We run a small rehabilitation workshop and want to build our own electric hand for people who have lost a hand below the elbow. Our first wearer has lost both. It's a right hand with five digits, worn on a forearm cuff and worked by the muscle signals under the skin. We'd build about 40 a year and repair them ourselves with hand tools. Cost matters, but this is a middle product: it can't be priced like a top clinic's hand, and it mustn't feel like a toy.

The awkward part is the stump. He drives his wheelchair by pushing the joystick with it, so the end and at least the last 45 mm of its palm side have to stay uncovered while he wears the hand. In its sock the stump is about 77 by 61 mm near the end and narrows to about 51 mm round, 70 mm further back. A helper puts the hand on, but he has to switch it on and off without fingers. Keep the lot under 950 g, the palm under 90 mm wide, and the hand under 210 mm from wrist to middle fingertip.

It should pick up a glass or carton of 1 kg, get round a 65 mm glass, and also pinch between thumb and index finger. Each digit should go from open to shut within 1.5 s. It must keep its grip if the battery dies, and run 8 hours on a charge. We have 15 V medical adapters with a 5.5 by 2.1 mm plug; the hand must be dead while it's plugged in. People lean on these things, so 50 N on the pad of any one open finger must do no harm, and a fall should cost us a cheap part, not a drive. Expect sweat, and a spilled drink now and then.

---

**What the stump leaves me**

The joystick settles the layout before the hand does. A closed socket would cover the end of the stump. Two side rails would stand outside a 77 mm stump and get in the way when he pushes sideways. So I carry the hand on one flat bar behind the stump, from the wrist to a cuff on the forearm. The wrist's rear face stands 16.5 mm ahead of the sock, and the cuff starts at least 52 mm behind the stump's end.

The bar is 7075, 27 by 5 mm. Its worst load is 50 N on an open middle finger. The pad lies 247 mm ahead of the first screw on the cuff, so the moment there is 12.4 N m. That screw's countersunk hole leaves a section of about 84 mm3: 12,400 / 84 = 148 MPa. The hole's edge may see 2.5 times that, 370 MPa, and 7075 yields at about 480. The slot for the cable, 8 mm wide, sees less. Strength is enough, but stiffness isn't: the fingertip gives about 8 mm under that push. With 1 kg in the hand it's under 2 mm. I've kept the bar thin, but if the wearer finds it too springy, it must get thicker.

The cuff's liners leave a 48 mm bore, and a 77 mm stump can't pass through that. The cuff therefore opens along a hinged door, shut by a bought over-centre latch. Foam liners 5 mm thick take up the difference to the limb.

**Holding without current**

A digit must hold when the battery is dead. Cords from motors in the palm would need brakes and regular tensioning. I put a worm at each driven joint instead. With one start, module 0.5 and a 6 mm pitch diameter, the lead angle is 4.8 degrees, and with 25 degree flanks the worm locks while friction stays above 0.075. Two starts would double the speed but need 0.15, which greased steel on bronze doesn't promise.

The end joint of each digit follows through two steel rods, so one motor bends both joints. That costs torque: the load moves at the speed of both joints together. On a nearly open finger the tip turns 1.24 times as fast as the knuckle. A quarter of the 1 kg, 20 mm out on the tip, therefore asks 2.45 N x (69.5 + 1.24 x 20) mm = 0.23 N m. If all of it lies on the thumb, that is 9.8 x (48 + 1.66 x 20) = 0.80 N m.

All six drives use the same 10 mm gearmotor with a 64:1 head, giving 0.137 N m at peak. Through a 25-tooth sector, with about 30% passing worm and thrust collar, a finger or the thumb's swing gets 1.0 N m at peak and 0.35 rated. Thumb flexion gets 32 teeth, for 1.28 and 0.45. The thumb thus lifts the full kilogram above its rating but below its peak, and the worm then holds it with no current. Pushing the thumb sideways, the same load asks 9.8 x 54 mm = 0.53 N m of the swing, again between rating and peak. The worm has its own two bronze bearings, so its thrust never reaches the gearhead. The driven joints turn on 3 mm shafts in bronze bushes.

**Finding room for six motors**

A finger's first segment is 49.5 mm long. The motor takes 34.5 mm of it, along the palm side of the joint axis, and its worm climbs round a sector fixed to the knuckle base. With rods and shell the finger is 17.6 mm wide, so a 19 mm pitch leaves 1.4 mm between shells. The thumb's first segment is only 28 mm long, too short for the motor. That motor goes into the box behind the thumb, and the sector turns with the thumb. A sixth drive in the heel of the palm swings the whole box through 105 degrees, from facing the fingers to well aside.

**Leaning and falling**

The two cases need different answers. An open finger rests with horns on a hardened 2 mm pin, so a push on its pad goes past worm and teeth. At 50 N the knuckle carries 50 x 94 mm = 4.7 N m. Acting 5.7 mm from the axis, that puts about 830 N on the pin, half on each side and 1.35 mm outside the ear: about 720 MPa. The rods pull on the same pin, but partly against this. Steel at 48 HRC yields only near 1,400 MPa, so it stands that. The two M2.5 screws behind the knuckle are pried with 50 x 99 / 5 / 2 = 495 N each, against 2 kN of preload.

A bent finger has no such path. A slip clutch for 2.7 N m, with two faces at 5 mm radius and friction of 0.15, would need 1,800 N of clamping in a gap of a few millimetres. Instead a brass pin keys each sector. Its two 1.5 mm necks part at 2 x 1.77 mm2 x 230 MPa = 813 N, which at 3.9 mm radius is 3.2 N m at most. The thumb's flexion has a similar 2.5 mm pin. The price is that a finger just off its stop loses its pin at about 29 N on the pad.

**Making forty**

At this volume no mould pays for shells. Chassis, bases, housings and the thumb's link, clevis and box are milled aluminium: 7075 where sections are thin, 6061 for chassis and wrist adapter. Inside corners keep a cutter's radius. Palm, covers, digit skins, tips and cuff are nylon powder prints, which lets the cuff follow each limb. Only the silicone sleeves are moulded, because they need a soft, closed skin. Worms are hardened and ground steel; the sectors are phosphor bronze, hobbed with a throat so that they bear along a line. Rods, shims and clamps are laser cut.

**Power and wiring**

The control board lies under the back cover. Two muscle electrodes ride on foam inside the cuff; one opens, the other closes, and both together change the grip. The controller tightens two digits at a time: 2 x 1.36 + 4 x 0.48 = 4.6 A, inside the 5 A that the resettable fuse holds at room temperature. Warm, it holds less, so its rating in the closed case has to be worked out. A two-cell 1.1 Ah pack sits behind the cuff with a rocker switch meant for the other stump to push. While the adapter is in, an interlock cuts the hand off.

Each finger's ribbon is bonded to its housing, rolls on the sector's hub and is clamped at the base, so it bends at one known radius. The cable to the cuff has a plug that passes the wrist's bore and the bar's slot, so the hand comes off and leaves the lead whole on the cuff.

**Putting it together and mending it**

Each drive is closed in its housing first, with a shim picked for 0.03 mm of float. The swing unit and palm shell go on the chassis, then the thumb, then each finished finger under two screws from the back. Adapter, board, cuff and covers follow. To renew a shear pin, a finger comes off and is bent to 45 degrees; the pin then lines up with a hole through both cheeks and is punched out.

**Against the brief**

- Stump free: met, 52 mm against 45, with nothing over the end. The wrist stands only 16.5 mm ahead of it, though, so pushing the joystick is to be tested.
- Mass under 950 g: met by estimate at 780 g (430 hand, 350 bar, cuff and battery); to be weighed.
- Palm under 90 mm: met, 81. Length under 210 mm: met, about 186 from the wrist's rear face.
- 1 kg: met on peak torque; thumb flexion and swing both run above their continuous ratings while lifting. A glass held by friction alone is to be tested.
- 65 mm glass: I estimate 95 mm between open sleeves; to be tested. Pinch: thumb and index can meet, but share one space and must move in turn.
- 1.5 s: met on rated speed; 0.8 s for fingers, 0.9 for the swing, 1.0 for thumb flexion.
- Grip held without power: met while friction stays above 0.075, where greased steel on bronze gives about 0.1; to be tested under vibration.
- 8 hours: 0.99 Ah allows 124 mA on average. If the electronics take 50 mA, that leaves some 370 closings and openings of the whole hand, at 6 x 0.48 A for 2 s each. To be tested.
- 15 V adapters: met, the socket in the case's lid takes their 5.5 by 2.1 mm plug, and the charger their voltage. Dead on charge, hand tools: met in the layout. Switch without fingers: to be tested with the wearer.
- 50 N on an open finger: met on paper when it rests on its stop, missed just off it, so the controller runs every opened finger on until the horns bear on the pin. It does the last 5 degrees at 20 degrees a second and with no more than the rated 0.48 A, since at full speed the motor's momentum could jam the worm or part the brass pin. Opening thus takes 85 / 115 + 5 / 20 = 1.0 s. The thumb opens onto its stop in the same way, in 85 / 90 + 5 / 20 = 1.2 s. The encoders only count, so after switching on the controller obeys only the signal to open until each drive has found its stop, slowly throughout: 90 / 20 = 4.5 s at most for a digit. To be tested. Falls: on a bent finger the brass pin parts first, at about half of what bends the teeth. An open one bypasses it, which spares the drive but may bend the stop pin or the rods; to be tested.
- Sweat and spills: missed at the motors, the battery case and the rods, otherwise to be tested. The case is sealed toward the limb, but its lid has no gasket, and the arm lead enters through an open hole of 17 by 8.5 mm. Both need seals, as does the rocker switch. Rods and stop pins are blackened steel, which sweat rusts, so they must become stainless. Motors and worms are open. The motors must get seals at the shaft and the lead outlet. A finger leaves only 0.45 mm between gearhead and worm bush, too little for a lip seal, so it has to be worked out with the supplier how one fits inside the gearhead, and what length the seals add.
- Cost: not costed; I need quotes for 40 hands a year before release. Not like a toy: open until the wearer has tried the first hand, with its play and spring.

The weakest point is the motor. Catalogue units of this power run some 8 mm longer, which would hit the middle joint, so the supplier must confirm the length, seals included. The 24 mm spare in hand length is my fallback. I also expect about 3 mm of play at a fingertip, shear pins that need renewing at each service, and a latch without a safety catch. The latch can't stay so: a knock on its lever could drop the hand, hot drink and all, into his lap. Safe closing is therefore missed. The latch must be exchanged for one with a second catch. Which one a helper can work easily, what room its catch needs to swing, and whether the door needs a larger seat have to be worked out.

The model that follows still lacks the second catch, the seals of motors and case, and the stainless rods and stop pins. I won't release the hand until all are in.

design.py (build123d, millimetres) builds the pieces and their assembly, and ends with product, the parts list, where each made piece names the folder of its shop programs. Its other words: bodies: what moves as one, the first standing still; joins: how the copies of a body hold; joints: a tree, each at 0 in the pose drawn; stops: copies that meet at the end of a range; loops: pins that close a linkage; couples: gears, screws, belts and cables; followers: pushed along until they touch; order: each copy with the way it comes from, and how far; show: about six seconds of the product at work; stands: false if it is held, hung or bolted down; mounted: what a wall, door or bench holds; yearly: how many are made in a year; spec: the ratings, loads, sizes and flows of such a product; drives: what moves each axis; tools: tool points with their payload; harnesses: wires and cables with their ends, holds and runs, cut to length; tolerances: datums, sizes and fits that matter, by piece. Part 1 of 3:

FILE: design.py
"""Myoelectric right hand with six worm drives, on an offset bar and a latched forearm cuff."""
import functools
import math
from bisect import bisect
from itertools import accumulate

from build123d import *


# Hand frame: origin at the wrist, x toward the elbow, y toward the back of the hand, z toward the thumb.
HAND = Pos(0, 0, 49.5)

# Worm drive, used six times. Its frame: origin on the joint, X along the motor, Y along the joint, the worm under it.
MODULE, PRESSURE_ANGLE, BACKLASH = 0.5, 25, 0.05
TOOTH_GAIN = 0.1  # the bronze teeth are so much thicker, and the hardened thread so much thinner, than half a pitch
TEETH, THUMB_TEETH, SECTOR_W, THROAT_W = 25, 32, 4.3, 3.1
HUB_R = {TEETH: 3.5, THUMB_TEETH: 2.6}  # a finger's ribbon bends round the hub, at five times its thickness
SECTOR_GAPS, THUMB_GAPS = (-4.5, 4.5), (-1.5, 11.5)  # the tooth gaps at which a sector ends
WORM_D, WORM_L, WORM_BEVEL, COLLAR_D, JOURNAL_D, JOURNAL_L = 6, 5, 0.5, 4.7, 3.6, 2.4
HOB_R = WORM_D / 2 + 1.25 * MODULE  # the hob is the worm, with the tip clearance added
LEAD = math.pi * MODULE
LEAD_ANGLE = math.degrees(math.atan(MODULE / WORM_D))  # under 5 degrees: the worm locks itself
CENTRES, THUMB_CENTRES = ((WORM_D + MODULE * n) / 2 for n in (TEETH, THUMB_TEETH))
MOTOR_D, MOTOR_X, THUMB_MOTOR_X = 10, 6, 9  # 10 H7 seat for a 10 mm gearhead
GEARHEAD_L, CAN_L, ENCODER_L = 16, 16, 2.5
MOTOR_L = GEARHEAD_L + CAN_L + ENCODER_L
OUTPUT_D, OUTPUT_FLATS, OUTPUT_L, OUTPUT_FLOAT = 2, 1.5, 8, 0.12  # the worm has its own two bearings, and takes only torque from the gearhead
OUTLET_R, SET_SCREW_L, SET_FACE = 7.3, 4, 10  # where the leads leave the encoder; the screw that holds the gearhead
CAGE_D, CAGE_X, CAGE_FLOOR, CAGE_HALF, CAGE_WALL, BELLY_R = 7.4, 3.5, 3.55, 6.6, 6, 4
THRUST_D, THRUST_T, BUSH_D, BUSH_L, SHIM_T, CAP_T, CAP_TOP = 5.4, 0.85, 4.6, 2, 0.1, 1.5, 3.1
THRUST_X, WORM_FLOAT = CAGE_FLOOR - THRUST_T, 0.03  # the shim is picked from 0.04 to 0.16 thick, in steps of 0.02, to leave this float
COLLAR_X, CAP_SPIGOT_L = THRUST_X - WORM_FLOAT / 2, CAGE_X + SHIM_T - THRUST_X
CAP_SCREWS, CAP_SCREW_DROP, CAP_SINK_D, CAP_SINK = (-5, 5), 1.8, 3.5, 0.3
RUN, SLIP, PRESS, KNURL = 0.04, 0.02, 0.02, 0.08  # off a shaft that runs or slips in; on one that is pressed or knurled
GROUND, PIVOT_PLAY = 0.01, 0.03  # off a ground pin that slips in; in the pivots of a digit's linkage

# Driven joints: a 3 mm shaft in two flanged bronze bushes, which bear 23 MPa at peak torque.
SHAFT_D, SHAFT_HEAD_D, SHAFT_HEAD_T, END_PLAY = 3, 4, 0.8, 0.1
SHAFT_KEY, SHAFT_KEY_L, SHAFT_KEY_DRILL = 1.5, 1.3, 2  # socket for a 1.5 mm hexagon key, which holds the shaft against its screw
BEARING_D, BEARING_W, BEARING_BORE, FLANGE_D, FLANGE_T, FLANGE_SEAT_D = 4.5, 1.9, 3.02, 5.5, 0.5, 6.5
EAR_IN, EAR_OUT, EAR_R, BOSS_D, BOSS_T, FORK_HALF, CHEEK_R = 2.2, 4.3, 5.5, 4.2, 0.3, 4.7, 4.6
FORK_STEP_X, FORK_END, FORK_FLOOR = 6.3, 9.5, -6.3
OVERRUN, HORN_R = 2, 0.8  # stops lie so many degrees past a range; only an open digit rests on its stop
PIN_D, SHEAR_PIN_R, SECTOR_AT = 2, 3.9, 225
SHEAR_PIN_L, PUNCH_HOLE, PUNCH_AT = 2 * EAR_OUT, 2.1, 45  # at this knuckle angle the shear pin lies in line with a hole through both cheeks
PIN_NECK_D, PIN_NECK_W, PIN_NECK_R = 1.5, 1.1, 0.5  # the two radiused necks at which a sector's pin parts
LIGHT_PRESS = 0.01  # on the lands of that pin which are pushed in through a neck
CUTTER_R = 1.6

# Fingers: name, knuckle x, knuckle angle as drawn
FINGERS = [("index", -78, 59), ("middle", -88.5, 74), ("ring", -86.5, 73), ("little", -78, 73)]
FINGER_PITCH, INDEX_Z, KNUCKLE_Y, KNUCKLE_RANGE = 19, 28, 12, 90
FINGER_Z = [INDEX_Z - k * FINGER_PITCH for k in range(4)]
MIDDLE, MIDDLE_PIN_D, MIDDLE_CHEEK_R, MIDDLE_BUSH_D, MIDDLE_BUSH_L = (49.5, -5), 2.5, 3.9, 4, 4.5
HOUSING_END, FRONT_FORK_X = MIDDLE[0] - 9, MIDDLE[0] - 12
SADDLE_X, SADDLE_END, SADDLE_TOP, SADDLE_HALF = 12.5, 26, 1.4, 2.3  # carries the ribbon clear of the sector's teeth
FOOT_FRONT, FOOT_BACK, FOOT_SOLE, FOOT_TOP, FOOT_HALF, NECK_UNDER, NECK_TOP, NECK_R = -17.5, -27.5, -8, 4, 6.6, 6.9, 10.5, 5
FOOT_HEEL, FOOT_HEEL_T, FOOT_HEEL_R = -29.5, 2.5, 2  # the heel reaches under the control board
FOOT_SCREW_X, FOOT_SCREWS, FOOT_HOLE, STRAP_W, STRAP_T, RIBBON_T = -24.5, (-4.2, 4.2), 2.7, 4.8, 1, 0.7
RIBBON_WAY = RIBBON_T - 0.1  # shallower than the ribbon, so that the clamp squeezes it
ANCHOR_R, ANCHOR_AT, CRANK_R, CRANK_AT, TIP_OPEN = 6, 30, 5.6, -52, -3  # pins of the coupling rods, finger open
ROD_T, ROD_W, ROD_EYE_R, ROD_Y, ROD_HOLE = 0.8, 2.2, 2.2, 6.7, PIN_D - GROUND + PIVOT_PLAY
ROD_BOW = 2.5  # a finger's rods spring when its tip is knocked
ANCHOR_HALF, CLIP_GROOVE, CLIP_D, CLIP_T = 7.6, 1.5, 4, 0.4  # for a DIN 6799 clip, size 1.5
TONGUE_R, TONGUE_HALF, CRANK_LOBE_R = 5.5, 4.5, 2.5
FACET_R, FACET_AT = 4.9, 125  # the flat on the back of a tongue
SHELL_HALF, SHELL_R, SHELL_IN, SHELL_SEAT, SHELL_HOLE, SHELL_WALL, VAULT_HALF = 8.8, 6.3, 7.75, 6.75, 2.7, 0.9, 4.2
# Lofted bodies: x, two sides, underside, top, fullness
TIP = [(2, -6.4, 6.4, -4, 5.6, 3), (9, -6.7, 6.7, -4, 6, 2.6), (20, -5.8, 5.8, -4, 5.5, 2.3), (27, -5.4, 5.4, -3.9, 5.3, 2.2), (41, -4.8, 4.8, -3.7, 5, 2)]
THUMB_TIP = [(2, -6.4, 6.4, -3.6, 5.4, 3), (8, -6.7, 6.7, -4.4, 5.4, 2.8), (15, -7, 7, -7.8, 4.7, 2.8), (32, -6, 6, -6.2, 3.4, 2.2)]  # its pad stands proud of the rods' eyes
TIP_BEND = (17, 72)  # from this x a tip curves toward the palm, at this radius
TIP_DOME, SLEEVE_WALL, SLEEVE_STRETCH = 5.5, 1.2, 0.4  # the sleeves are moulded 8% small inside
# Sleeves: x of the mouth, the rows that stand wider than the tip inside, and x of the fine seams round them
SLEEVE_SHORT = (9, [(6, -8, 8, -5.2, 7.2, 2.6), (12, -7.8, 7.8, -5.2, 7.1, 2.5)], [32])
SLEEVE_BEADED = (7, [(5, -7.2, 7.2, -5.1, 6.8, 2.7), (8, -8.1, 8.1, -5.2, 7.3, 2.6), (12, -8.8, 8.8, -5.3, 7.8, 2.3), (16, -7.9, 7.9, -5.2, 7.1, 2.3)], [17, 32])
SLEEVE_HOODED = (7, [(-5.6, -8.4, 8.4, -5, 7.8, 3.2), (5, -8.9, 8.9, -5.2, 7.8, 3), (12, -8.7, 8.7, -5.2, 7.3, 2.5)], [])
SLEEVE_THUMB = (8, [(5, -7.9, 7.9, -5, 6.6, 2.8)], [])
HOOD_Z, SEAM_HIGH, SEAM_WIDE = 4.9, 0.2, 0.6

# Thumb. Its frame: origin on the flexion axis, X along the box, Z out of the box's top.
THUMB_AT, THUMB_LEAN, THUMB_RISE = (-50.9, -47.3, 31.6), 11, 18
SWING, SWING_RANGE, THUMB_FLEX, THUMB_RANGE = 15, (-28, 77), 42, (-48, 42)  # at -12 the thumb meets the index, at -27 index and middle finger
THUMB_MIDDLE, THUMB_ANCHOR_AT, THUMB_TIP_OPEN = (28, -3), ANCHOR_AT - THUMB_RANGE[0], -10
THUMB_SHELL_END, THUMB_SHELL_LOW, THUMB_PAD_W = 20.2, -10, 10
THUMB_SHELL_FLOOR, THUMB_SHELL_LOW_R = -8.3, 2  # under the pad, the shell's floor bears on the link
LINK_WAIST_END = 15  # the back of the thumb's link falls from its horn to here
THUMB_SHELL_R, THUMB_SHELL_START, THUMB_MOUTH_R = 4, 6.8, 8.6  # the shell runs up to the clevis's ears
DRIVE_PIN_D, DRIVE_PIN_R, DRIVE_PIN_AT, DRIVE_PIN_L, LINK_WEB, THUMB_SECTOR_HOLE = 2.5, 5.5, -30, 2 * CAGE_HALF + 0.3, (9.2, 18.2), 3.05
PLATE_X, BOX_X, BOX_END, BOX_HALF, BOX_TOP, BOX_BOTTOM, BOX_EDGE_R = 9.5, 17, 55, 10, 8, -17, 1
SLOT_HALF, SLOT_END, TONGUE_END, TONGUE_UNDER, WELL_X, GUIDE_SEAT = 4, 53, 26, 5.5, 45, -1
BOX_HEEL_X, THUMB_SET_X = 45, 13
BOX_SCREWS, BOX_SCREW_Z, BOX_SINK_D = (-7, 7), -3, 4.4  # DIN 974 counterbores for ISO 4762 M2
KEEL_X, KEEL_Z, KEEL_HALF, KEEL_SECTOR_AT = 29, -23, 10, 180 - sum(SWING_RANGE) / 2
KEEL_SCREW_X, KEEL_SCREW_FACE, SWING_GROOVE_D, SWING_GROOVE_W = 35, 5, 2.6, 2.4
SHOULDER_ARM, SHOULDER_R = 5.6, 2.4
SWING_HALF = KEEL_HALF + BOSS_T + END_PLAY + BEARING_W
SWING_FORK = SWING_HALF - BEARING_W + FLANGE_T
SWING_BLOCK_X, SWING_SET_X, SWING_TUBE_X, SWING_SCREWS = 10, 8, 20, [(2.2, -8), (2.2, 8)]
SWING_AXES = Pos(THUMB_AT) * Rot(0, THUMB_LEAN, 0) * Rot(0, 0, THUMB_RISE)
THUMB = SWING_AXES * Rot(90 - SWING, 0, 0)
SWING_UNIT = THUMB * Pos(KEEL_X, 0, KEEL_Z) * Rot(SWING, 0, 0) * Rot(0, 0, -90)

# Palm: x, little finger's edge, thumb's edge, back, palm (both along -y), fullness of palm and back, widest line
PALM = [(x, z0, z1, back, front, (2.6, 8 if x < -50 else 5), -6) for x, z0, z1, back, front in [
    (-84, -38, 37, -24.5, 0), (-70, -41, 38, -25.5, 2), (-58, -43, 38, -26, 8), (-46, -44, 36.5, -26, 16.5),
    (-32, -43, 34, -26, 18.5), (-18, -41, 30, -26, 19.5), (-9, -38.6, 26.7, -25.5, 20), (-3, -35.8, 25.2, -25.2, 20.6), (1.5, -31.6, 23.4, -24, 20.4)]]
WALL, SEAM_Y, HEEL_R = 1.5, 3.7, 1
BAY_DEPTH, BAY_TOP, FAIRING = 17, 19.2, 8  # the room in which each knuckle turns
PALM_HOLES, EDGE_SCREW, EDGE_SCREW_Y, EDGE_NUT_Y = [(-26, 8.5), (-28, -16.5), (-14, -24)], (-41, -39.5), -4, 5.3
EDGE_SINK_D, EDGE_SINK_WALL = 5.2, 1.2  # the edge screw's counterbore, and its wall inside the palm
PALM_BOSSES, COVER_BOSSES = [(-56, 18.5), (-55, -19.5), (-8.8, -22.5)], [(-38, 28), (-9.5, -29)]
# Chassis and control board
PLATE_UNDER, PLATE_TOP, PLATFORM_X, PLATFORM_HALF = 1, 5, (-10, -6), 13
BOARD_Y, BOARD_T = 7.5, 1.2
BOARD_POSTS = [(-46, -31), (-46, 15), (-18, -31), (-15, 10.5)]
BOARD_EDGE = [(-49, -34, 2), (-14, -34, 2), (-14, -24, 1), (-11, -21, 1), (-11, -4, 1), (-20, -4, 2), (-20, 4, 2), (-11, 4, 1), (-11, 14, 2), (-22, 14, 2), (-27, 23, 2), (-49, 23, 2)]
MOTOR_PLUGS, ARM_PLUG = [(-31, 17.5), (-38, 17.5), (-38.5, -3), (-18.5, -19), (-24.5, 9), (-45, -3)], (-24, -3.5)
CHASSIS_WINDOWS = [(-22, -10, -7.5, 7.5), (-56, -48, -5, 6)]
DECK_Y, SPINE_Y, GUSSET_Y = 0, -2.5, -6.5  # the palm side deepens in steps toward the wrist
SPINE_X, SPINE_Z, GUSSET_X, BOSS_SEAT_D = -44, -18.5, (-21, -31), 6
SWING_SEAT = [(-48, 40), (-52.9, 14.4, 2.1), (-25, 9, 2.1), (-19, 40)]
OPEN_POST = BOARD_POSTS[1]  # it stands over that seat, and is drilled through

# Wrist and bar
WRIST_Y, WRIST_D, WRIST_FACE = 2, 38, 6
SPIGOT_D, SPIGOT_L, WRIST_BORE, WRIST_PCD, WRIST_SINK = 14.5, 2, 11.5, 20, 4  # the arm lead's plug passes the bore
WRIST_SCREWS = [(WRIST_Y + WRIST_PCD / 2 * c, WRIST_PCD / 2 * s) for c, s in ((1, 0), (0, 1), (-1, 0), (0, -1))]
BAR_Y, BAR_T, BAR_HALF, BAR_END, BAR_HOLE, BAR_SLOT = 16, 5, 13.5, 124, (15.5, 4.5), (13, 8)
BAR_WRIST_SCREWS, BAR_CUFF_SCREWS = [(0, -7), (0, 7)], [(89, 0), (101, -7.5), (101, 7.5), (118, 0)]
NUT_PLATE_Y, NUT_PLATE_T = 10.5, 3
BACKING_SCREWS, BACKING_HALF, BACKING_TOP = [(x, z) for x in (28.5, 112) for z in (-10.5, 10.5)], 19.7, 31

# Cuff: x, lower edge, upper edge, back, front (both along -y), fullness
CUFF = [(66, -34, 31.5, -14, 50, 2), (86, -36, 30.5, -14, 50.5, 2), (106, -37, 28.5, -14, 51.5, 2), (128, -38.5, 27.5, -14, 52.5, 2), (150, -40, 28.5, -14, 54, 2),
        (173, -41, 33, -14, 55, 2), (196, -41.5, 37.5, -14, 56.5, 2), (218, -41.5, 35.5, -14, 57.5, 2), (246, -40, 34, -14, 58, 2)]
CUFF_WALL, RIM_R, DOOR_SEAM_Y, SEAM_GAP, SEAM_BUTT = 3, 1.2, -38.5, 0.8, (2, 30)  # along this stretch the latch draws the door against the shell
CUFF_RIMS = [((79, -20, 0), (-1, 0, -0.14)), ((225, -20, 0), (1, -0.27, 0.22))]  # a point and the outward normal
HINGE_LINE = Pos(108, -20, -38.3) * Rot(0, 3.4, 0)
HINGES, HINGE_L, LEAF_W, LEAF_T, KNUCKLE_D, SPACER_L = (0, 88), 30, 11, 1, 3, 4
LEAF_HOLES, LEAF_HOLE_Y, RIVET_D, RIVET_WALL = (-9, 9), 7, 2.5, 2
NOTCH_Z = KNUCKLE_D / 2 + SPACER_L
LINER_R, LINER_T, LINER_L, LINER_ARC, DOOR_LINER_ARC = 29, 5, 116, 110, 70  # the shut door squeezes the foam by up to 2 mm
LINER_AT = Pos(90, -18.5, -3) * Rot(90, 0, 0)
DOOR_LINER_AT = Pos(90, -18, -4) * Rot(0, 0, -3) * Rot(-84, 0, 0)
# Draw latch. Its frame: origin in the middle of the cuff, X along its pins; points are (y, z).
LATCH = Pos(131, -19.3, -5.5) * Rot(0, 0, 8) * Rot(0, -10, 0)
LATCH_SEAT_R, LATCH_T, LEVER_HALF, LOOP_WIRE, HOOK_R, LATCH_PLAY = 34.7, 1, 7.7, 2, 1.4, 0.03
LEVER_PIVOT, LOOP_PIVOT, LOOP_BAR = (-16, 39.2), (-22.1, 37), (8, 39.2)  # shut, the loop's eyes lie 20 degrees past centre
LOOP_KINK, LOOP_DRAW = (-13, 35.2), 0.65  # loop and cuff spring by the draw: the loop then pulls 120 N (180 N over centre), and the lever opens at 5 N
LATCH_RIVETS, KEEPER_RIVETS = (158, 187), (50, 62)  # degrees round the cuff
KEEPER_T, KEEPER_HALF, KEEPER_EAR_L, KEEPER_EAR_R = 2, 6.5, 12, 2.8
KEEPER_EAR = Rot(-17, 0, 0) * Pos(-KEEPER_HALF, 0, LATCH_SEAT_R) * Rot(0, 18, 0) * Pos(-KEEPER_EAR_L, 0, 0)  # at the ear's rivet; the ear follows the cuff's taper
# Battery case on the back of the cuff
CASE_X, CASE_Z, CASE_TOP, CASE_WALL, CASE_R, LID_T = (126, 224), (-27, 23), 34.5, 2, 6, 2
LID_SCREWS = [(x, z) for x in (CASE_X[0] + 4.5, CASE_X[1] - 4.5) for z in (CASE_Z[0] + 4.5, CASE_Z[1] - 4.5)]
PACK, PACK_AT, PACK_PAD = (50, 34, 16.7), (196.7, -2), (40, 28, 2.5)
JUNCTION_AT, JUNCTION, JUNCTION_WING, JUNCTION_T, JUNCTION_HOLES = (139.5, 19.5, -2), (22, 35), 22, 1.6, [(-8, -14.5), (-8, 14.5)]
BATTERY_PLUG = (2, -11.75)
SWITCH_AT, SOCKET_AT, SOCKET_HOLE = (160, 23, CASE_Z[0]), (158.5, CASE_TOP + LID_T, 0), 8.2
TETHER_L, TETHER_HOLE = 14, 2.5  # the socket's cap hangs on a stud in the lid
LAMP, PIPE_HOLE, PIPE_L = (-8.5, 9.5), 3, 14  # the charging lamp on the junction board, and its light pipe in the lid
SEAL_AT, SEAL_SLOT, SEAL_DEEP, SEAL_BEAD, SEAL_LEADS, LEAD_D = (155.5, -9), (7, 4), 2, 1, (1.4, -1.4), 1.5  # where the electrodes' leads enter the case
# Electrodes on the extensors (shell) and flexors (door). Each rides on a foam cushion, which the fitter sticks anywhere along a flat track.
ELECTRODE, CUSHION_T, ELECTRODE_X, TRACK_X, LEAD_X = (27, 18, 4), 3, 183, (151, 203), 153.5
TRACKS = [at * Pos(ELECTRODE_X - at.position.X, 0, -depth) for at, depth in ((LINER_AT, 29.2), (DOOR_LINER_AT, 28.4))]  # z toward the skin
# What the wearer has on. The short sock ends ahead of the tracks and the shirt's sleeve behind them, so the electrodes lie on bare skin
SOCK = [(22.5, -47.5, 24.5, -8, 48, 2.2), (52, -49.4, 28, -11, 50, 2.2), (66, -37, 28.5, -10, 48, 2), (80, -28, 26.5, -9, 45, 2), (94, -27, 23.5, -7.4, 43.5, 2), (140, -29, 22.2, -7.3, 46.3, 2)]
SHIRT, KNIT_T = [(204, -31, 24, -7.3, 49.5, 2), (222, -33.5, 31, -9, 53, 2), (240, -36, 30.5, -10, 54, 2)], 1.5

PILOT_D = 1.7  # for a 2.2 thread-forming screw
TAP_DRILL = {1.6: 1.25, 2: 1.6, 2.5: 2.05, 3: 2.5, 4: 3.3}
CLEAR = {1.6: 1.8, 2: 2.3, 2.2: 2.5, 2.5: 2.9, 3: 3.4, 4: 4.5}
X, Y, Z = Vector(1, 0, 0), Vector(0, 1, 0), Vector(0, 0, 1)
ADD, CUT, KEEP = Mode.ADD, Mode.SUBTRACT, Mode.INTERSECT


# ---------------------------------------------------------------- lofts

def section(x, y0, y1, z0, z1, n, mid, slope, side):
    """The outline across X at x: y0 to y1 wide at height mid, z0 to z1 high. n: 2 an ellipse, 3 full, 6 nearly square; (above, below) if they differ. Both halves lean in from mid by slope, the draft."""
    y, half, edges = (y0 + y1) / 2, (y1 - y0) / 2, []
    for high, power in zip((z1 - mid, z0 - mid), n if isinstance(n, tuple) else (n, n)):
        if abs(high) < 1e-6:
            edges.append(Edge.make_line((x, y1, mid), (x, y0, mid)))
            continue
        lean = min(slope * abs(high), 0.6 * half)
        turns = [k * math.pi / 400 for k in range(401)]
        rise = [abs(math.sin(t)) ** (2 / power) if 0 < k < 400 else 0 for k, t in enumerate(turns)]
        fine = [Vector(x, y + (half - lean * r) * math.copysign(abs(math.cos(t)) ** (2 / power), math.cos(t)), mid + high * r) for t, r in zip(turns, rise)]
        run = [0, *accumulate((b - a).length for a, b in zip(fine, fine[1:]))]
        spots = [(bisect(run, s := run[-1] * k / 12) - 1, s) for k in range(1, 12)]
        points = [fine[0], *(fine[i] + (fine[i + 1] - fine[i]) * ((s - run[i]) / (run[i + 1] - run[i])) for i, s in spots), fine[-1]]
        ways = [Vector(0, -lean, way * high).normalized() * (run[-1] / 12) for way in (1, -1)]
        edges.append(Edge.make_spline(points, ways, parameters=list(range(13)), scale=False))
    return Wire([edges[side < 0], Edge.make_line((x, y0, mid), (x, y1, mid))] if side else edges)


def rounded(s, depth, how):
    """Rows that close the end s over depth: a "dome", a barrel about "y" or "z" (which narrows at its tip, for draft), or "flat" with an edge of that radius."""
    x, y0, y1, z0, z1, n, mid = s
    y, out = (y0 + y1) / 2, []
    for f in (0.12, 0.2, 0.3, 0.4, 0.5, 0.6, 0.7, 0.8, 0.87, 0.93, 0.97, 0.99, 1):
        fy, fz = {"dome": (f, f), "y": (1, f), "z": (f, 1 - (1 - f) ** 4 * 1.3), "flat": (1, 1)}[how]
        edge = abs(depth) * (1 - f) * (how == "flat")
        out.append((x + depth * (1 - math.sqrt(1 - f * f)), y + (y0 - y) * fy + edge, y + (y1 - y) * fy - edge, mid + (z0 - mid) * fz + edge, mid + (z1 - mid) * fz - edge, n, mid))
    return out


def even(rows):
    """Rows at even steps, on curves that pass through the given ones and never overshoot them: a loft through uneven sections bulges."""
    flat = [(*r[:5], *(r[5] if isinstance(r[5], tuple) else (r[5], r[5])), r[6]) for r in rows]
    steps = [math.hypot(b[0] - a[0], max(abs(v - u) for u, v in zip(a[1:5], b[1:5]))) for a, b in zip(flat, flat[1:])]
    rates = [[(v - u) / h for u, v in zip(a, b)] for a, b, h in zip(flat, flat[1:], steps)]
    slopes = [rates[0], *([2 * p * q / (p + q) if p * q > 0 else 0 for p, q in zip(a, b)] for a, b in zip(rates, rates[1:])), rates[-1]]
    out, count = [], min(max(round(sum(steps) / 7), 30), 44)
    for i in range(count):
        s, k = i * sum(steps) / (count - 1), 0
        while k < len(steps) - 1 and s > steps[k]:
            s, k = s - steps[k], k + 1
        t, h = s / steps[k], steps[k]
        r = [(1 + 2 * t) * (1 - t) ** 2 * a + t * (1 - t) ** 2 * h * p + t * t * (3 - 2 * t) * b + t * t * (t - 1) * h * q for a, b, p, q in zip(flat[k], flat[k + 1], slopes[k], slopes[k + 1])]
        out.append((*r[:5], (r[5], r[6]), r[7]))
    return out


def laid(rows, wall, start, end, past):
    rows = [(*r[:5], r[5] if len(r) > 5 else 2.5, r[6] if len(r) > 6 else (r[3] + r[4]) / 2) for r in rows]
    if wall:
        slope = lambda k, i: (rows[min(k + 1, len(rows) - 1)][i] - rows[max(k - 1, 0)][i]) / (rows[min(k + 1, len(rows) - 1)][0] - rows[max(k - 1, 0)][0])
        rows = [(r[0], *(r[i] + wall * math.hypot(1, slope(k, i)) * (1 if i % 2 else -1) for i in range(1, 5)), *r[5:]) for k, r in enumerate(rows)]
    for way, how in ((1, start), (-1, end)):
        first, rest = (rows[0], rows[1:]) if way > 0 else (rows[-1], rows[-2::-1])
        first = (first[0] + way * (wall if how else -past * bool(wall)), *first[1:])
        rows = ((rounded(first, way * max(how[0] - wall, 1), how[1]) if how else [first]) + rest)[::way]
    return even(rows)


def body(rows, wall=0.0, start=None, end=None, side=0, past=1.0, draft=0, at=Plane.XY, bend=(0, math.inf)):
    """A smooth solid along X through rows (x, y0, y1, z0, z1, n, mid); n and mid may be left off; mid = z0 (a flat bottom) is for solid bodies with square or dome ends only.
    start, end: (depth, "dome", "y", "z" or "flat") closes that end inside the first or last x, round or with an edge radius, and the next row lies further in than depth; None cuts it square and leaves it open.
    With wall: the room inside, which runs past an open end. side: 1 or -1 gives only what lies above or below mid; a room then reaches 1 past it, so that a half shell is the one less the other. at: where X, Y and Z lie. bend: from which x, and at what radius, it curves down."""
    drop = lambda r: max(r[0] - bend[0], 0) ** 2 / (2 * bend[1])
    rows = [(*r[:3], r[3] - drop(r), r[4] - drop(r), r[5], r[6] - drop(r) - side * bool(wall)) for r in laid(rows, wall, start, end, past)]
    near = [(rows[max(k - 1, 0)], rows[min(k + 1, len(rows) - 1)]) for k in range(len(rows))]
    steep = [min(math.hypot(1, max(abs(b[1] - a[1]), abs(b[2] - a[2])) / (b[0] - a[0])), 4) for a, b in near]
    return Solid.make_loft([at * section(*r, math.tan(math.radians(draft)) * s, side) for r, s in zip(rows, steep)])


def grown(rows, by):
    """The rows of a tip, larger all round and at the far end."""
    return [(x + by * (k == len(rows) - 1), y0 - by, y1 + by, z0 - by, z1 + by, n) for k, (x, y0, y1, z0, z1, n) in enumerate(rows)]


# ---------------------------------------------------------------- sketches and features

def polar(r, degrees, centre=(0, 0)):
    return centre[0] + r * math.cos(math.radians(degrees)), centre[1] + r * math.sin(math.radians(degrees))


def heading(a, b):
    return math.degrees(math.atan2(b[1] - a[1], b[0] - a[0]))


def closed(corners):
    """A face through corners that are a point, or an arc as three points."""
    edges = []
    for here, after in zip(corners, corners[1:] + corners[:1]):
        if len(here) == 3:
            edges.append(Edge.make_three_point_arc(*here))
        if (Vector(here[-1]) - Vector(after[0])).length > 1e-6:
            edges.append(Edge.make_line(here[-1], after[0]))
    return Face(Wire(edges))


def outline(*points):
    """A polygon; a third number rounds that corner."""
    corners = []
    for k, p in enumerate(points):
        at = Vector(p[:2])
        if len(p) == 2 or not p[2]:
            corners.append([at])
            continue
        u, v = ((Vector(q[:2]) - at).normalized() for q in (points[k - 1], points[(k + 1) % len(points)]))
        half = math.acos(u.dot(v)) / 2
        corners.append([at + u * (p[2] / math.tan(half)), at + (u + v).normalized() * (p[2] / math.sin(half) - p[2]), at + v * (p[2] / math.tan(half))])
    return closed(corners)


def oblong(u0, u1, v0, v1, r=0):
    return outline((u0, v0, r), (u1, v0, r), (u1, v1, r), (u0, v1, r))


def belt(*circles):
    """The outline that runs anticlockwise round circles (u, v, r): r under 0 is a hollow, 0 a corner."""
    normals = [heading(a, b) - 90 + math.degrees(math.asin((a[2] - b[2]) / math.dist(a[:2], b[:2]))) for a, b in zip(circles, circles[1:] + circles[:1])]
    corners = []
    for k, (u, v, r) in enumerate(circles):
        turn = (normals[k] - normals[k - 1]) % 360 - 360 * (r < 0)
        corners.append([polar(r, normals[k - 1] + turn * f, (u, v)) for f in ((0, 0.5, 1) if r else (0,))])
    return closed(corners)


def along_x(sketch, x0, x1, mode=ADD, at=Pos()):
    extrude(at * (Plane.YZ.offset(x0) * sketch), x1 - x0, dir=way(at, X), mode=mode)


def along_y(sketch, y0, y1, mode=ADD, at=Pos()):
    extrude(at * (Plane.XZ.offset(-y0) * sketch), y1 - y0, dir=way(at, Y), mode=mode)


def along_z(sketch, z0, z1, mode=ADD, at=Pos()):
    extrude(at * (Plane.XY.offset(z0) * sketch), z1 - z0, dir=way(at, Z), mode=mode)


def point(frame, *p):
    return (frame * Pos(*p)).position


def way(frame, v):
    return point(frame, Vector(v)) - frame.position


def facing(at, z):
    """The place of a round piece that stands at a point with its axis along z."""
    return Plane(at, z_dir=z).location


def boss(at, along, d, length, mode=ADD):
    with Locations(facing(at, along)):
        Cylinder(d / 2, length, align=(Align.CENTER, Align.CENTER, Align.MIN), mode=mode)


def bore(at, along, d, depth):
    boss(at, along, d, depth, CUT)


def cone(at, along, d0, d1, depth):
    with Locations(facing(at, along)):
        Cone(d0 / 2, d1 / 2, depth, align=(Align.CENTER, Align.CENTER, Align.MIN), mode=CUT)


def lead_in(at, along, d, by=0.3):
    cone(at, along, d + 2 * by, d, by)


def drill_depth(d, thread):
    """How deep the tap drill's full diameter goes under a blind thread."""
    return thread + 1.6 * (d - TAP_DRILL[d])


def tapped(at, along, d, thread):
    bore(at, along, d, thread)
    bore(at, along, TAP_DRILL[d], drill_depth(d, thread))
    cone(Vector(at) + along * drill_depth(d, thread), along, TAP_DRILL[d], 0, TAP_DRILL[d] / 2 / math.tan(math.radians(70)))


def countersunk(at, along, d, depth):
    """For an ISO 10642 head."""
    bore(at, along, CLEAR[d], depth)
    lead_in(at, along, CLEAR[d], (2.24 * d - CLEAR[d]) / 2)


def turned(*profile):
    """A body of revolution about z through (diameter, z)."""
    revolve(Plane.XZ * outline(*[(d / 2, z) for d, z in profile]), Axis.Z)


def arc_strip(r0, r1, a0, a1):
    return closed([[polar(r, a) for a in angles] for r, angles in ((r1, (a0, (a0 + a1) / 2, a1)), (r0, (a1, (a0 + a1) / 2, a0)))])


# ---------------------------------------------------------------- worm drive

CAP_THREAD, SHAFT_THREAD, BOX_THREAD, SWING_THREAD, BAR_THREAD, POST_THREAD = 4.3, 4.7, 5.2, 6.8, 8.1, 5.5


def flatted(d, flats):
    a = math.degrees(math.asin(flats / d))
    return closed([[polar(d / 2, side + k * a) for k in (-1, 0, 1)] for side in (0, 180)])


def make_gearmotor():
    with BuildPart() as p:
        d = MOTOR_D - RUN
        turned((OUTPUT_D + RUN, 0), (d - 0.6, 0), (d, 0.3), (d, MOTOR_L), (0, MOTOR_L), (0, 4), (5, 4), (5, 2), (OUTPUT_D + RUN, 2))
        along_z(oblong(-OUTLET_R - 1, -3, -2.6, 2.6, 0.5), MOTOR_L - ENCODER_L, MOTOR_L)
    return p.part


def make_gearmotor_shaft():
    with BuildPart() as p:
        turned((0, -OUTPUT_L), (OUTPUT_D, -OUTPUT_L), (OUTPUT_D, 2.05), (4.8, 2.05), (4.8, 3.95), (0, 3.95))
        for side in (-1, 1):
            along_z(oblong(-2, 2, side * OUTPUT_FLATS / 2, side * 2), -OUTPUT_L, -0.5, CUT)
    return p.part


def make_worm():
    """Two plain ground collars take the thrust; the thread ends in a bevel short of them."""
    tip, root, flank = WORM_D / 2 + MODULE, WORM_D / 2 - 1.25 * MODULE, math.tan(math.radians(PRESSURE_ANGLE))
    gap = Plane.XZ * outline(*[(r, side * (LEAD / 4 + TOOTH_GAIN / 2 + (r - WORM_D / 2) * flank)) for r, side in ((root, -1), (tip + 0.1, -1), (tip + 0.1, 1), (root, 1))])
    groove = Solid.sweep(gap, Edge.make_helix(LEAD, LEAD, WORM_D / 2), is_frenet=True)
    end, journal = WORM_L / 2 + JOURNAL_L, JOURNAL_D - RUN
    half = [(2 * tip, WORM_L / 2 - WORM_BEVEL), (COLLAR_D, WORM_L / 2), (COLLAR_D, COLLAR_X), (journal, COLLAR_X), (journal, end - 0.3), (journal - 0.6, end), (0, end)]
    with BuildPart() as p:
        turned(*[(d, -z) for d, z in half[::-1]], *half)
        for turn in range(-3, 3):
            add(Pos(0, 0, turn * LEAD) * groove, mode=CUT)
        along_z(flatted(OUTPUT_D + OUTPUT_FLOAT, OUTPUT_FLATS + OUTPUT_FLOAT), -end, end, CUT)
    return p.part


def pitch_radius(teeth):
    return MODULE * teeth / 2 / math.cos(math.radians(LEAD_ANGLE))


def throat(z):
    """How far the root of a tooth gap has risen at z from the wheel's middle."""
    return HOB_R - math.sqrt(HOB_R ** 2 - z ** 2)


def gap_edge(teeth, r, z, side):
    """Degrees from the middle of a gap to its flank, at radius r and height z: the furthest that the hob's thread reaches as the wheel rolls past."""
    pitch, reach = MODULE * teeth / 2, []
    for a in (k / 200 for k in range(-100, 101)):
        height = pitch + WORM_D / 2 - r * math.cos(a)
        if (radius := math.hypot(height, z)) < HOB_R + 0.001:
            thread = LEAD / 4 + (BACKLASH - TOOTH_GAIN) / 2 - (radius - WORM_D / 2) * math.tan(math.radians(PRESSURE_ANGLE))
            reach.append(side * (a + (LEAD * math.atan2(z, height) / math.tau - r * math.sin(a)) / pitch) + thread / pitch)
    return side * math.degrees(max(reach))


def wheel(teeth):
    """A right-handed worm wheel about z, with a tooth on +x. Its gaps are throated: they wrap the worm, which bears along a line across two teeth."""
    tip, sections = pitch_radius(teeth) + MODULE, []
    for z in (THROAT_W * k / 4 for k in range(-2, 3)):
        root = MODULE * (teeth / 2 - 1.25) + throat(z)
        gap = [[(r, gap_edge(teeth, max(r, root + MODULE / 8), z, side)) for r in (root, (root + tip) / 2, tip)[::side]] for side in (-1, 1)]
        sections.append(Pos(0, 0, z) * closed([[polar(r, 360 * (k + 0.5) / teeth + a) for r, a in flank] for k in range(teeth) for flank in gap]).outer_wire())
    return Solid.make_loft(sections) + [Solid.extrude(Face(sections[k]), Z * side * (SECTOR_W - THROAT_W) / 2) for k, side in ((0, -1), (-1, 1))]


def sector_outline(teeth, gaps):
    """What is kept of a wheel: two flanks from the hub out through the roots of two gaps."""
    root, far = pitch_radius(teeth) - 1.25 * MODULE, pitch_radius(teeth) + 3
    lean = math.degrees(math.acos(HUB_R[teeth] / far) - math.acos(HUB_R[teeth] / root))
    first, last = gaps[0] * 360 / teeth + lean, gaps[1] * 360 / teeth - lean
    return belt((0, 0, HUB_R[teeth]), *[(*polar(far, first + (last - first) * k / 3), 0) for k in range(4)])


def sector(teeth, gaps, pin_r, pin_d, hole):
    with BuildPart() as p:
        add(wheel(teeth))
        along_z(sector_outline(teeth, gaps), -SECTOR_W, SECTOR_W, KEEP)
        bore((0, 0, -SECTOR_W / 2), Z, hole, SECTOR_W)
        bore((pin_r, 0, -SECTOR_W / 2), Z, pin_d, SECTOR_W)
    return p.part


def make_sector():
    return sector(TEETH, SECTOR_GAPS, SHEAR_PIN_R, PIN_D, SHAFT_D)


def make_thumb_sector():
    return sector(THUMB_TEETH, THUMB_GAPS, DRIVE_PIN_R, DRIVE_PIN_D, THUMB_SECTOR_HOLE)


def pin_lands(d, necks, end):
    """The land that goes in last holds the pin. The two ahead of it are a light, greased press, which the necks bear."""
    return [(d + PRESS, 0), (d + PRESS, necks[0] - PIN_NECK_R / 2), (d + LIGHT_PRESS, necks[0] + PIN_NECK_R / 2), (d + LIGHT_PRESS, end)]


def pin_necks(d, necks):
    for z in necks:
        low, high = z - PIN_NECK_W / 2, z + PIN_NECK_W / 2
        revolve(Plane.XZ * outline((PIN_NECK_D / 2, low, PIN_NECK_R), (d, low), (d, high), (PIN_NECK_D / 2, high, PIN_NECK_R)), Axis.Z, mode=CUT)


SHEAR_NECKS = [SHEAR_PIN_L / 2 + side * (SECTOR_W / 2 + EAR_IN) / 2 for side in (-1, 1)]  # between the sector and each ear
SHEAR_PIN = [*pin_lands(PIN_D, SHEAR_NECKS, SHEAR_PIN_L - 0.3), (PIN_D - 0.4, SHEAR_PIN_L)]


def make_shear_pin():
    """Keys a sector, and parts at 2.7 to 3.2 N m, about half of what bends the teeth.
    A shouldered punch sets it flush with a base's ears, or in the middle of the keel. The stubs are punched out from the chamfered end."""
    with BuildPart() as p:
        turned((0, 0), *SHEAR_PIN, (0, SHEAR_PIN_L))
        pin_necks(PIN_D, SHEAR_NECKS)
    return p.part


WORM_BUSH = [(THRUST_D, -THRUST_T), (THRUST_D, 0), (BUSH_D + PRESS, 0), (BUSH_D + PRESS, BUSH_L - 0.3), (BUSH_D - 0.4, BUSH_L)]


def make_worm_bush():
    with BuildPart() as p:
        turned((JOURNAL_D, -THRUST_T), *WORM_BUSH, (JOURNAL_D, BUSH_L))
    return p.part


def cap_plate(thickness):
    along_z(outline((-CAP_TOP, -CAGE_HALF, 1), (CAGE_WALL, -CAGE_HALF, BELLY_R), (CAGE_WALL, CAGE_HALF, BELLY_R), (-CAP_TOP, CAGE_HALF, 1)), 0, thickness)
    for y in CAP_SCREWS:
        bore((CAP_SCREW_DROP, y, 0), Z, CLEAR[1.6], thickness)


def make_end_cap():
    """The worm's outer bearing. Its spigot centres it in the cage, and has a flat that clears the sector."""
    with BuildPart() as p:
        cap_plate(CAP_T)
        boss((0, 0, CAP_T), Z, CAGE_D - SLIP, CAP_SPIGOT_L)
        along_z(oblong(-CAGE_D, -THRUST_D / 2, -CAGE_D, CAGE_D), CAP_T, CAP_T + CAP_SPIGOT_L, CUT)
        bore((0, 0, 0), Z, JOURNAL_D, CAP_T + CAP_SPIGOT_L)
        for y in CAP_SCREWS:
            bore((CAP_SCREW_DROP, y, 0), Z, CAP_SINK_D, CAP_SINK)
    return p.part


def make_shim():
    with BuildPart() as p:
        cap_plate(SHIM_T)
        r = CAGE_D / 2 + 0.05
        along_z(oblong(-10, r, -r, r, r), 0, SHIM_T, CUT)
    return p.part


def drive_seats(centres, motor_x, end):
    """Worm cage, motor seat and the cap's threads, in line."""
    bore((-CAGE_X, 0, -centres), X, CAGE_D, CAGE_X + CAGE_FLOOR)
    lead_in((-CAGE_X, 0, -centres), X, CAGE_D)
    bore((0, 0, -centres), X, BUSH_D, motor_x)
    bore((motor_x, 0, -centres), X, MOTOR_D, end - motor_x)
    for y in CAP_SCREWS:
        tapped((-CAGE_X, y, -centres - CAP_SCREW_DROP), X, 1.6, CAP_THREAD)


def bearing_seats(half):
    bore((0, -half, 0), Y, BEARING_D, 2 * half)
    for side in (-1, 1):
        bore((0, side * half, 0), Y * -side, FLANGE_SEAT_D, FLANGE_T)


JOINT_BUSH = [(FLANGE_D, 0), (FLANGE_D, FLANGE_T), (BEARING_D + PRESS, FLANGE_T), (BEARING_D + PRESS, BEARING_W - 0.2), (BEARING_D - 0.3, BEARING_W)]


def make_joint_bush():
    with BuildPart() as p:
        turned((BEARING_BORE, 0), *JOINT_BUSH, (BEARING_BORE, BEARING_W))
    return p.part


SHAFT_L = 2 * CAGE_HALF + END_PLAY  # its screw seats on its end, and leaves the joint free
JOINT_SHAFT = [(SHAFT_HEAD_D, -SHAFT_HEAD_T), (SHAFT_HEAD_D, 0), (SHAFT_D - SLIP, 0), (SHAFT_D - SLIP, SHAFT_L - 0.3), (SHAFT_D - 0.3, SHAFT_L)]


def make_joint_shaft():
    with BuildPart() as p:
        turned((0, -SHAFT_HEAD_T), *JOINT_SHAFT, (0, SHAFT_L))
        tapped((0, 0, SHAFT_L), -Z, 2, SHAFT_THREAD)
        bore((0, 0, -SHAFT_HEAD_T), Z, SHAFT_KEY, SHAFT_KEY_DRILL)
        along_z(hexagon(SHAFT_KEY + RUN), -SHAFT_HEAD_T, SHAFT_KEY_L - SHAFT_HEAD_T, CUT)
    return p.part

# ---------------------------------------------------------------- fingers

def make_knuckle_base():
    """Neck and foot are as wide as the finger's housing: 100 N at the middle joint gives 340 MPa in the neck, and pries on each screw with 790 N, under half its preload."""
    heel_top = FOOT_SOLE + FOOT_HEEL_T
    with BuildPart() as p:
        along_y(belt((0, 0, EAR_R), (4, 3.8, 3.4), (-2, NECK_TOP - 5, 5), (FOOT_FRONT + 0.1, NECK_TOP - 3, 3), (FOOT_SCREW_X + STRAP_W / 2, FOOT_TOP + CUTTER_R, -CUTTER_R), (FOOT_BACK, FOOT_TOP, 0),
                     (FOOT_BACK - CUTTER_R, heel_top + CUTTER_R, -CUTTER_R), (FOOT_HEEL, heel_top, 0), (FOOT_HEEL, FOOT_SOLE, 0),
                     (FOOT_FRONT, FOOT_SOLE, 0), (FOOT_FRONT + NECK_R, NECK_UNDER - NECK_R, -NECK_R), (-EAR_R - NECK_R / 2, NECK_UNDER - NECK_R / 2, -NECK_R / 2)), -FOOT_HALF, FOOT_HALF)
        along_z(oblong(FOOT_HEEL, 20, -FOOT_HALF, FOOT_HALF, FOOT_HEEL_R), -12, 12, KEEP)
        for side in (-1, 1):  # the ears stand between the housing's cheeks
            along_y(outline((12, -12), (12, 12), (-4.5, 12), (-4.5, 7.5, 1), (-7, 5), (-7, -12)), side * EAR_OUT, side * FOOT_HALF, CUT)
        boss((0, -EAR_OUT - BOSS_T, 0), Y, BOSS_D, 2 * (EAR_OUT + BOSS_T))
        # The gap between the ears runs on over the foot, as the way for the motor's ribbon.
        along_y(outline((12, -12), (12, 12), (-30, 12), (-30, FOOT_TOP - RIBBON_WAY), (FOOT_FRONT, FOOT_TOP - RIBBON_WAY), (FOOT_FRONT, -12)), -EAR_IN, EAR_IN, CUT)
        for (x, z), d in (((0, 0), SHAFT_D), (polar(SHEAR_PIN_R, SECTOR_AT), PIN_D), (polar(ANCHOR_R, ANCHOR_AT), PIN_D)):
            bore((x, -5, z), Y, d, 10)
        for y in FOOT_SCREWS:
            bore((FOOT_SCREW_X, y, FOOT_TOP), -Z, FOOT_HOLE, FOOT_TOP - FOOT_SOLE)
    return p.part


def make_ribbon_clamp():
    """Lies under the two screws of a base, and grips the ribbon between them."""
    with BuildPart() as p:
        along_z(centred((0, 0), (STRAP_W, 2 * FOOT_HALF), 0, 1), 0, STRAP_T)
        for y in FOOT_SCREWS:
            bore((0, y, 0), Z, FOOT_HOLE, STRAP_T)
    return p.part


def tube_section(half, top):
    low = -CENTRES - CAGE_WALL
    return outline((-half, low, BELLY_R), (half, low, BELLY_R), (half, top), (-half, top))


def knuckle_fork(half, reach):
    along_x(oblong(-half, half, FORK_FLOOR, 12, CUTTER_R), -8, FORK_STEP_X, CUT)
    along_x(oblong(-half, half, CAGE_WALL - CENTRES, 12, CUTTER_R), -8, reach, CUT)


def horned_cheek(anchor_at, limits):
    """The circles of a cheek with two horns, which stop on the anchor pin. An open digit rests on the first, so that a push on its pad passes worm, teeth and shear pin by."""
    reach, horns = CHEEK_R + CUTTER_R + 0.02, []
    lag = math.degrees(math.acos((reach ** 2 + ANCHOR_R ** 2 - (CUTTER_R - PIN_D / 2) ** 2) / (2 * reach * ANCHOR_R)))
    for limit, side in ((limits[0], -1), (limits[1] + OVERRUN, 1)):
        angle = anchor_at + limit - side * lag
        hollow = polar(reach, angle)
        horns += [(*hollow, -CUTTER_R), (*polar(CUTTER_R + HORN_R + 0.02, angle + side * 88, hollow), HORN_R)][::side]
    return [*horns[:2], (0, 0, CHEEK_R), *horns[2:]]


PUNCH_WAY = polar(SHEAR_PIN_R, SECTOR_AT + PUNCH_AT)


def make_finger_housing():
    top, low = CAGE_WALL - CENTRES, -CAGE_WALL - CENTRES
    with BuildPart() as p:
        along_y(belt((-CAGE_X, low, 0), (HOUSING_END, low, 0), (HOUSING_END, -10, 0), (*polar(CRANK_R, -155, MIDDLE), -CUTTER_R), (*MIDDLE, MIDDLE_CHEEK_R), (MIDDLE[0] - 6.5, -3.1, 2),
                     (FRONT_FORK_X, top + 3, -3), (FORK_END, top + 2, -2), *horned_cheek(ANCHOR_AT, (0, KNUCKLE_RANGE)), (-CAGE_X - 2, -4.2, -2)), -CAGE_HALF, CAGE_HALF)
        along_x(tube_section(CAGE_HALF, 10), -10, 60, KEEP)
        knuckle_fork(FORK_HALF, FORK_END)
        along_x(oblong(-FORK_HALF, FORK_HALF, -20, 5), FRONT_FORK_X, 55, CUT)
        along_y(outline((FORK_END, top), (SADDLE_END, top), (SADDLE_X + 3.5, SADDLE_TOP, 6), (FORK_END, SADDLE_TOP)), -SADDLE_HALF, SADDLE_HALF)
        bore((SADDLE_X, 0, SADDLE_TOP), -Z, 2, SADDLE_TOP + CENTRES)
        drive_seats(CENTRES, MOTOR_X, 55)
        bearing_seats(CAGE_HALF)
        for (x, z), d in ((MIDDLE, MIDDLE_PIN_D), (PUNCH_WAY, PUNCH_HOLE)):
            bore((x, -10, z), Y, d, 20)
    return p.part


def digit_shell(middle, sections, side_view, wall_x, rod_top, rod_low, rod_out, hood, edge=SHELL_R):
    """The skin of a first segment. It slides on over the rods, and the middle pin holds it."""
    loft([Plane.YZ.offset(x) * outline((-SHELL_HALF, low, r), (SHELL_HALF, low, r), (SHELL_HALF, top, edge), (-SHELL_HALF, top, edge))
          for x, low, top, r in sections])
    top = sections[-1][2]
    crown = [(middle[0] - 1.5, top - 4.6, 5)] if hood else [(wall_x + 1, rod_top - 0.4, 0), (wall_x + 1, top + 3, 0)]
    along_y(belt(*side_view, (wall_x, middle[1] - 6, 0), (*polar(CRANK_R, -153, middle), -CLIP_D / 2 - 0.3), (*middle, CRANK_R - CLIP_D / 2 - 0.4), *crown, (side_view[0][0], 9, 0)), -10, 10, KEEP)
    along_x(oblong(-SHELL_SEAT, SHELL_SEAT, rod_low, rod_top), 0, wall_x - SHELL_WALL, CUT)
    along_x(oblong(-SHELL_SEAT, SHELL_SEAT, -20, rod_top), wall_x, 60, CUT)
    bore((middle[0], -10, middle[1]), Y, SHELL_HOLE, 20)
    bore((middle[0], -FORK_HALF - 0.2, middle[1]), Y, 2 * TONGUE_R + 1.2, 2 * FORK_HALF + 0.4)
    along_z(oblong(middle[0] - hood, 60, -FORK_HALF - 0.2, FORK_HALF + 0.2), -20, 10, CUT)
    for side in (-1, 1):
        along_x(oblong(side * (FORK_HALF - 0.2), side * SHELL_SEAT, rod_low, rod_top), 0, 60, CUT)
        along_y(outline((0, rod_low), (60, rod_low), (60, middle[1]), (max(wall_x + 2, rod_out + 11), middle[1]), (rod_out, rod_top), (0, rod_top)), side * SHELL_SEAT, side * SHELL_IN, CUT)


def finger_shell(hood):
    rod_top, rod_out = -0.9, 25.5
    with BuildPart() as p:
        digit_shell(MIDDLE, [(10, -16.4, 5, 5), (28, -16.5, 3.6, 5), (54, -16.4, 2.4, 5)], [(11, -18, 0), (HOUSING_END + 1.2, -18, 0)], HOUSING_END + 1.2, rod_top, -12.2, rod_out, hood)
        for side in (-1, 1):
            along_y(oblong(0, rod_out, rod_top, 10), side * (ROD_Y - 0.3), side * 10, CUT)
        low = -CENTRES - CAGE_WALL - 0.15
        along_x(outline((-6.75, low, BELLY_R), (6.75, low, BELLY_R), (6.75, -5), (-6.75, -5)), 0, HOUSING_END + 0.3, CUT)
        loft([Plane.YZ.offset(x) * outline((-VAULT_HALF, -3), (VAULT_HALF, -3), (VAULT_HALF, top, 2.5), (-VAULT_HALF, top, 2.5)) for x, top in ((10, 3.9), (24, 2.6), (HOUSING_END + 0.3, 1.8))], mode=CUT)
    return p.part


def make_finger_shell():
    return finger_shell(1.5)


def make_index_shell():
    return finger_shell(0)


ROD_L, THUMB_ROD_L = (math.dist(polar(ANCHOR_R, ANCHOR_AT), polar(CRANK_R, CRANK_AT, middle)) for middle in (MIDDLE, THUMB_MIDDLE))


def coupling_rod(length, shank):
    with BuildPart() as p:
        along_z(shank, 0, ROD_T)
        for x in (0, length):
            boss((x, 0, 0), Z, 2 * ROD_EYE_R, ROD_T)
        fillet([e for e in p.edges().filter_by(Axis.Z) if 0.5 < e.center().X < length - 0.5 and abs(e.center().Y) > 0.1], 3)
        for x in (0, length):
            bore((x, 0, 0), Z, ROD_HOLE, ROD_T)
    return p.part


def make_coupling_rod():
    radius = ROD_BOW / 2 + ROD_L ** 2 / (8 * ROD_BOW)
    half = math.degrees(math.asin(ROD_L / 2 / radius))
    return coupling_rod(ROD_L, Pos(ROD_L / 2, radius - ROD_BOW) * arc_strip(radius - ROD_W / 2, radius + ROD_W / 2, -90 - half, -90 + half))


def make_thumb_rod():
    return coupling_rod(THUMB_ROD_L, oblong(0, THUMB_ROD_L, -ROD_W / 2, ROD_W / 2))


def tip_segment(rows, crank):
    with BuildPart() as p:
        add(body(rows, end=(TIP_DOME, "dome"), bend=TIP_BEND))
        along_y(outline((0, -12), (6, -12), (6, -3), (4.4, -1), (4.4, 2), (5.2, 8), (0, 8)), -10, 10, CUT)
        along_y(belt((0, 0, TONGUE_R), (*crank, CRANK_LOBE_R), (8, -2.5, 0), (8, 4.2, 0)), -TONGUE_HALF, TONGUE_HALF)
        along_y(Rot(0, 0, FACET_AT) * oblong(FACET_R, TONGUE_R + 1, -3, 3), -10, 10, CUT)
        for (x, z), d in (((0, 0), MIDDLE_BUSH_D), (crank, PIN_D)):
            bore((x, -10, z), Y, d, 20)
            lead_in((x, TONGUE_HALF, z), -Y, d)
    return p.part


CRANK, THUMB_CRANK = (polar(CRANK_R, CRANK_AT + bend) for bend in (TIP_OPEN, THUMB_TIP_OPEN))


def make_finger_tip():
    return tip_segment(TIP, CRANK)


def make_thumb_tip():
    return tip_segment(THUMB_TIP, THUMB_CRANK)


MIDDLE_BUSH = [(MIDDLE_BUSH_D + KNURL, 0), (MIDDLE_BUSH_D + KNURL, MIDDLE_BUSH_L - 0.3), (MIDDLE_BUSH_D - 0.4, MIDDLE_BUSH_L)]
MIDDLE_BUSH_BORE = MIDDLE_PIN_D + PIVOT_PLAY


def make_middle_bush():
    with BuildPart() as p:
        turned((MIDDLE_BUSH_BORE, 0), *MIDDLE_BUSH, (MIDDLE_BUSH_BORE, MIDDLE_BUSH_L))
    return p.part


MIDDLE_PIN_L, MIDDLE_KNURL_L, ANCHOR_PIN_L = 2 * SHELL_HALF, 3.9, 2 * ANCHOR_HALF + 1.2
MIDDLE_PIN = [(MIDDLE_PIN_D + KNURL, 0), (MIDDLE_PIN_D + KNURL, MIDDLE_KNURL_L), (MIDDLE_PIN_D, MIDDLE_KNURL_L + 0.1), (MIDDLE_PIN_D, MIDDLE_PIN_L - 0.3), (MIDDLE_PIN_D - 0.6, MIDDLE_PIN_L)]
ANCHOR_PIN = [(3, -0.6), (3, 0), (PIN_D - GROUND, 0), (PIN_D - GROUND, ANCHOR_PIN_L - 0.3), (PIN_D - 0.5, ANCHOR_PIN_L)]


def make_middle_pin():
    """Knurled at one end, which bites into one cheek of the fork."""
    with BuildPart() as p:
        turned((0, 0), *MIDDLE_PIN, (0, MIDDLE_PIN_L))
    return p.part


def make_anchor_pin():
    """One at each end of a pair of rods: its head and a clip keep them on. Hardened, it bears 60 N on the pad of an open finger."""
    z0, z1 = 2 * ANCHOR_HALF, 2 * ANCHOR_HALF + CLIP_T + 0.05
    with BuildPart() as p:
        turned((0, ANCHOR_PIN[0][1]), *ANCHOR_PIN[:3], (PIN_D - GROUND, z0), (CLIP_GROOVE, z0), (CLIP_GROOVE, z1), (PIN_D - GROUND, z1), *ANCHOR_PIN[3:], (0, ANCHOR_PIN_L))
    return p.part


def make_rod_clip():
    with BuildPart() as p:
        along_z(arc_strip(CLIP_GROOVE / 2, CLIP_D / 2, 18, 342), 0, CLIP_T)
        along_z(oblong(0, CLIP_D, -0.64, 0.64), 0, CLIP_T, CUT)
    return p.part


DRIVE_NECKS = [CAGE_HALF + side * (FORK_HALF - PIN_NECK_W / 2) for side in (-1, 1)]  # just inside each cheek
DRIVE_PIN = [(3.5, -0.6), (3.5, 0), *pin_lands(DRIVE_PIN_D, DRIVE_NECKS, 2 * CAGE_HALF), (DRIVE_PIN_D - 0.4, DRIVE_PIN_L)]


def make_drive_pin():
    """Pressed through both cheeks of the thumb's link up to its head. It parts at 3.6 to 4.4 N m, about half of what bends the teeth."""
    with BuildPart() as p:
        turned((0, DRIVE_PIN[0][1]), *DRIVE_PIN, (0, DRIVE_PIN_L))
        pin_necks(DRIVE_PIN_D, DRIVE_NECKS)
    return p.part


def sleeve_forms(tip, form):
    """The outside of a sleeve, and the core that leaves its inside and its mouth."""
    mouth, rows, seams = form
    hooded, rows = rows[0][0] < 0, rows + [r for r in grown(tip, SLEEVE_WALL) if r[0] > rows[-1][0]]
    shape = dict(start=(7, "dome") if hooded else None, end=(TIP_DOME + SLEEVE_WALL, "dome"), bend=TIP_BEND)
    with BuildPart() as outside:
        add(body(rows, **shape))
        for x in seams:
            add(body(grown(rows, SEAM_HIGH), **shape) & Solid.make_box(SEAM_WIDE, 30, 30, Plane((x, -15, -15))))
    with BuildPart() as core:
        add(body(grown(tip, -SLEEVE_STRETCH), end=(TIP_DOME, "dome"), bend=TIP_BEND))
        along_y(outline((-14, -12), (mouth, -12), (mouth, HOOD_Z, 2), (-2.7, HOOD_Z), (-2.7, 12), (-14, 12)) if hooded else oblong(-14, mouth, -12, 12), -12, 12)
        boss((0, -TONGUE_HALF - 0.1, 0), Y, 2 * TONGUE_R + 0.6, 2 * TONGUE_HALF + 0.2)
    return outside.part, core.part


def sleeve(tip, form):
    outside, core = sleeve_forms(tip, form)
    with BuildPart() as p:
        add(outside)
        add(core, mode=CUT)
    return p.part


def make_index_sleeve():
    return sleeve(TIP, SLEEVE_HOODED)


def make_short_sleeve():
    return sleeve(TIP, SLEEVE_SHORT)


def make_beaded_sleeve():
    return sleeve(TIP, SLEEVE_BEADED)


def make_thumb_sleeve():
    return sleeve(THUMB_TIP, SLEEVE_THUMB)
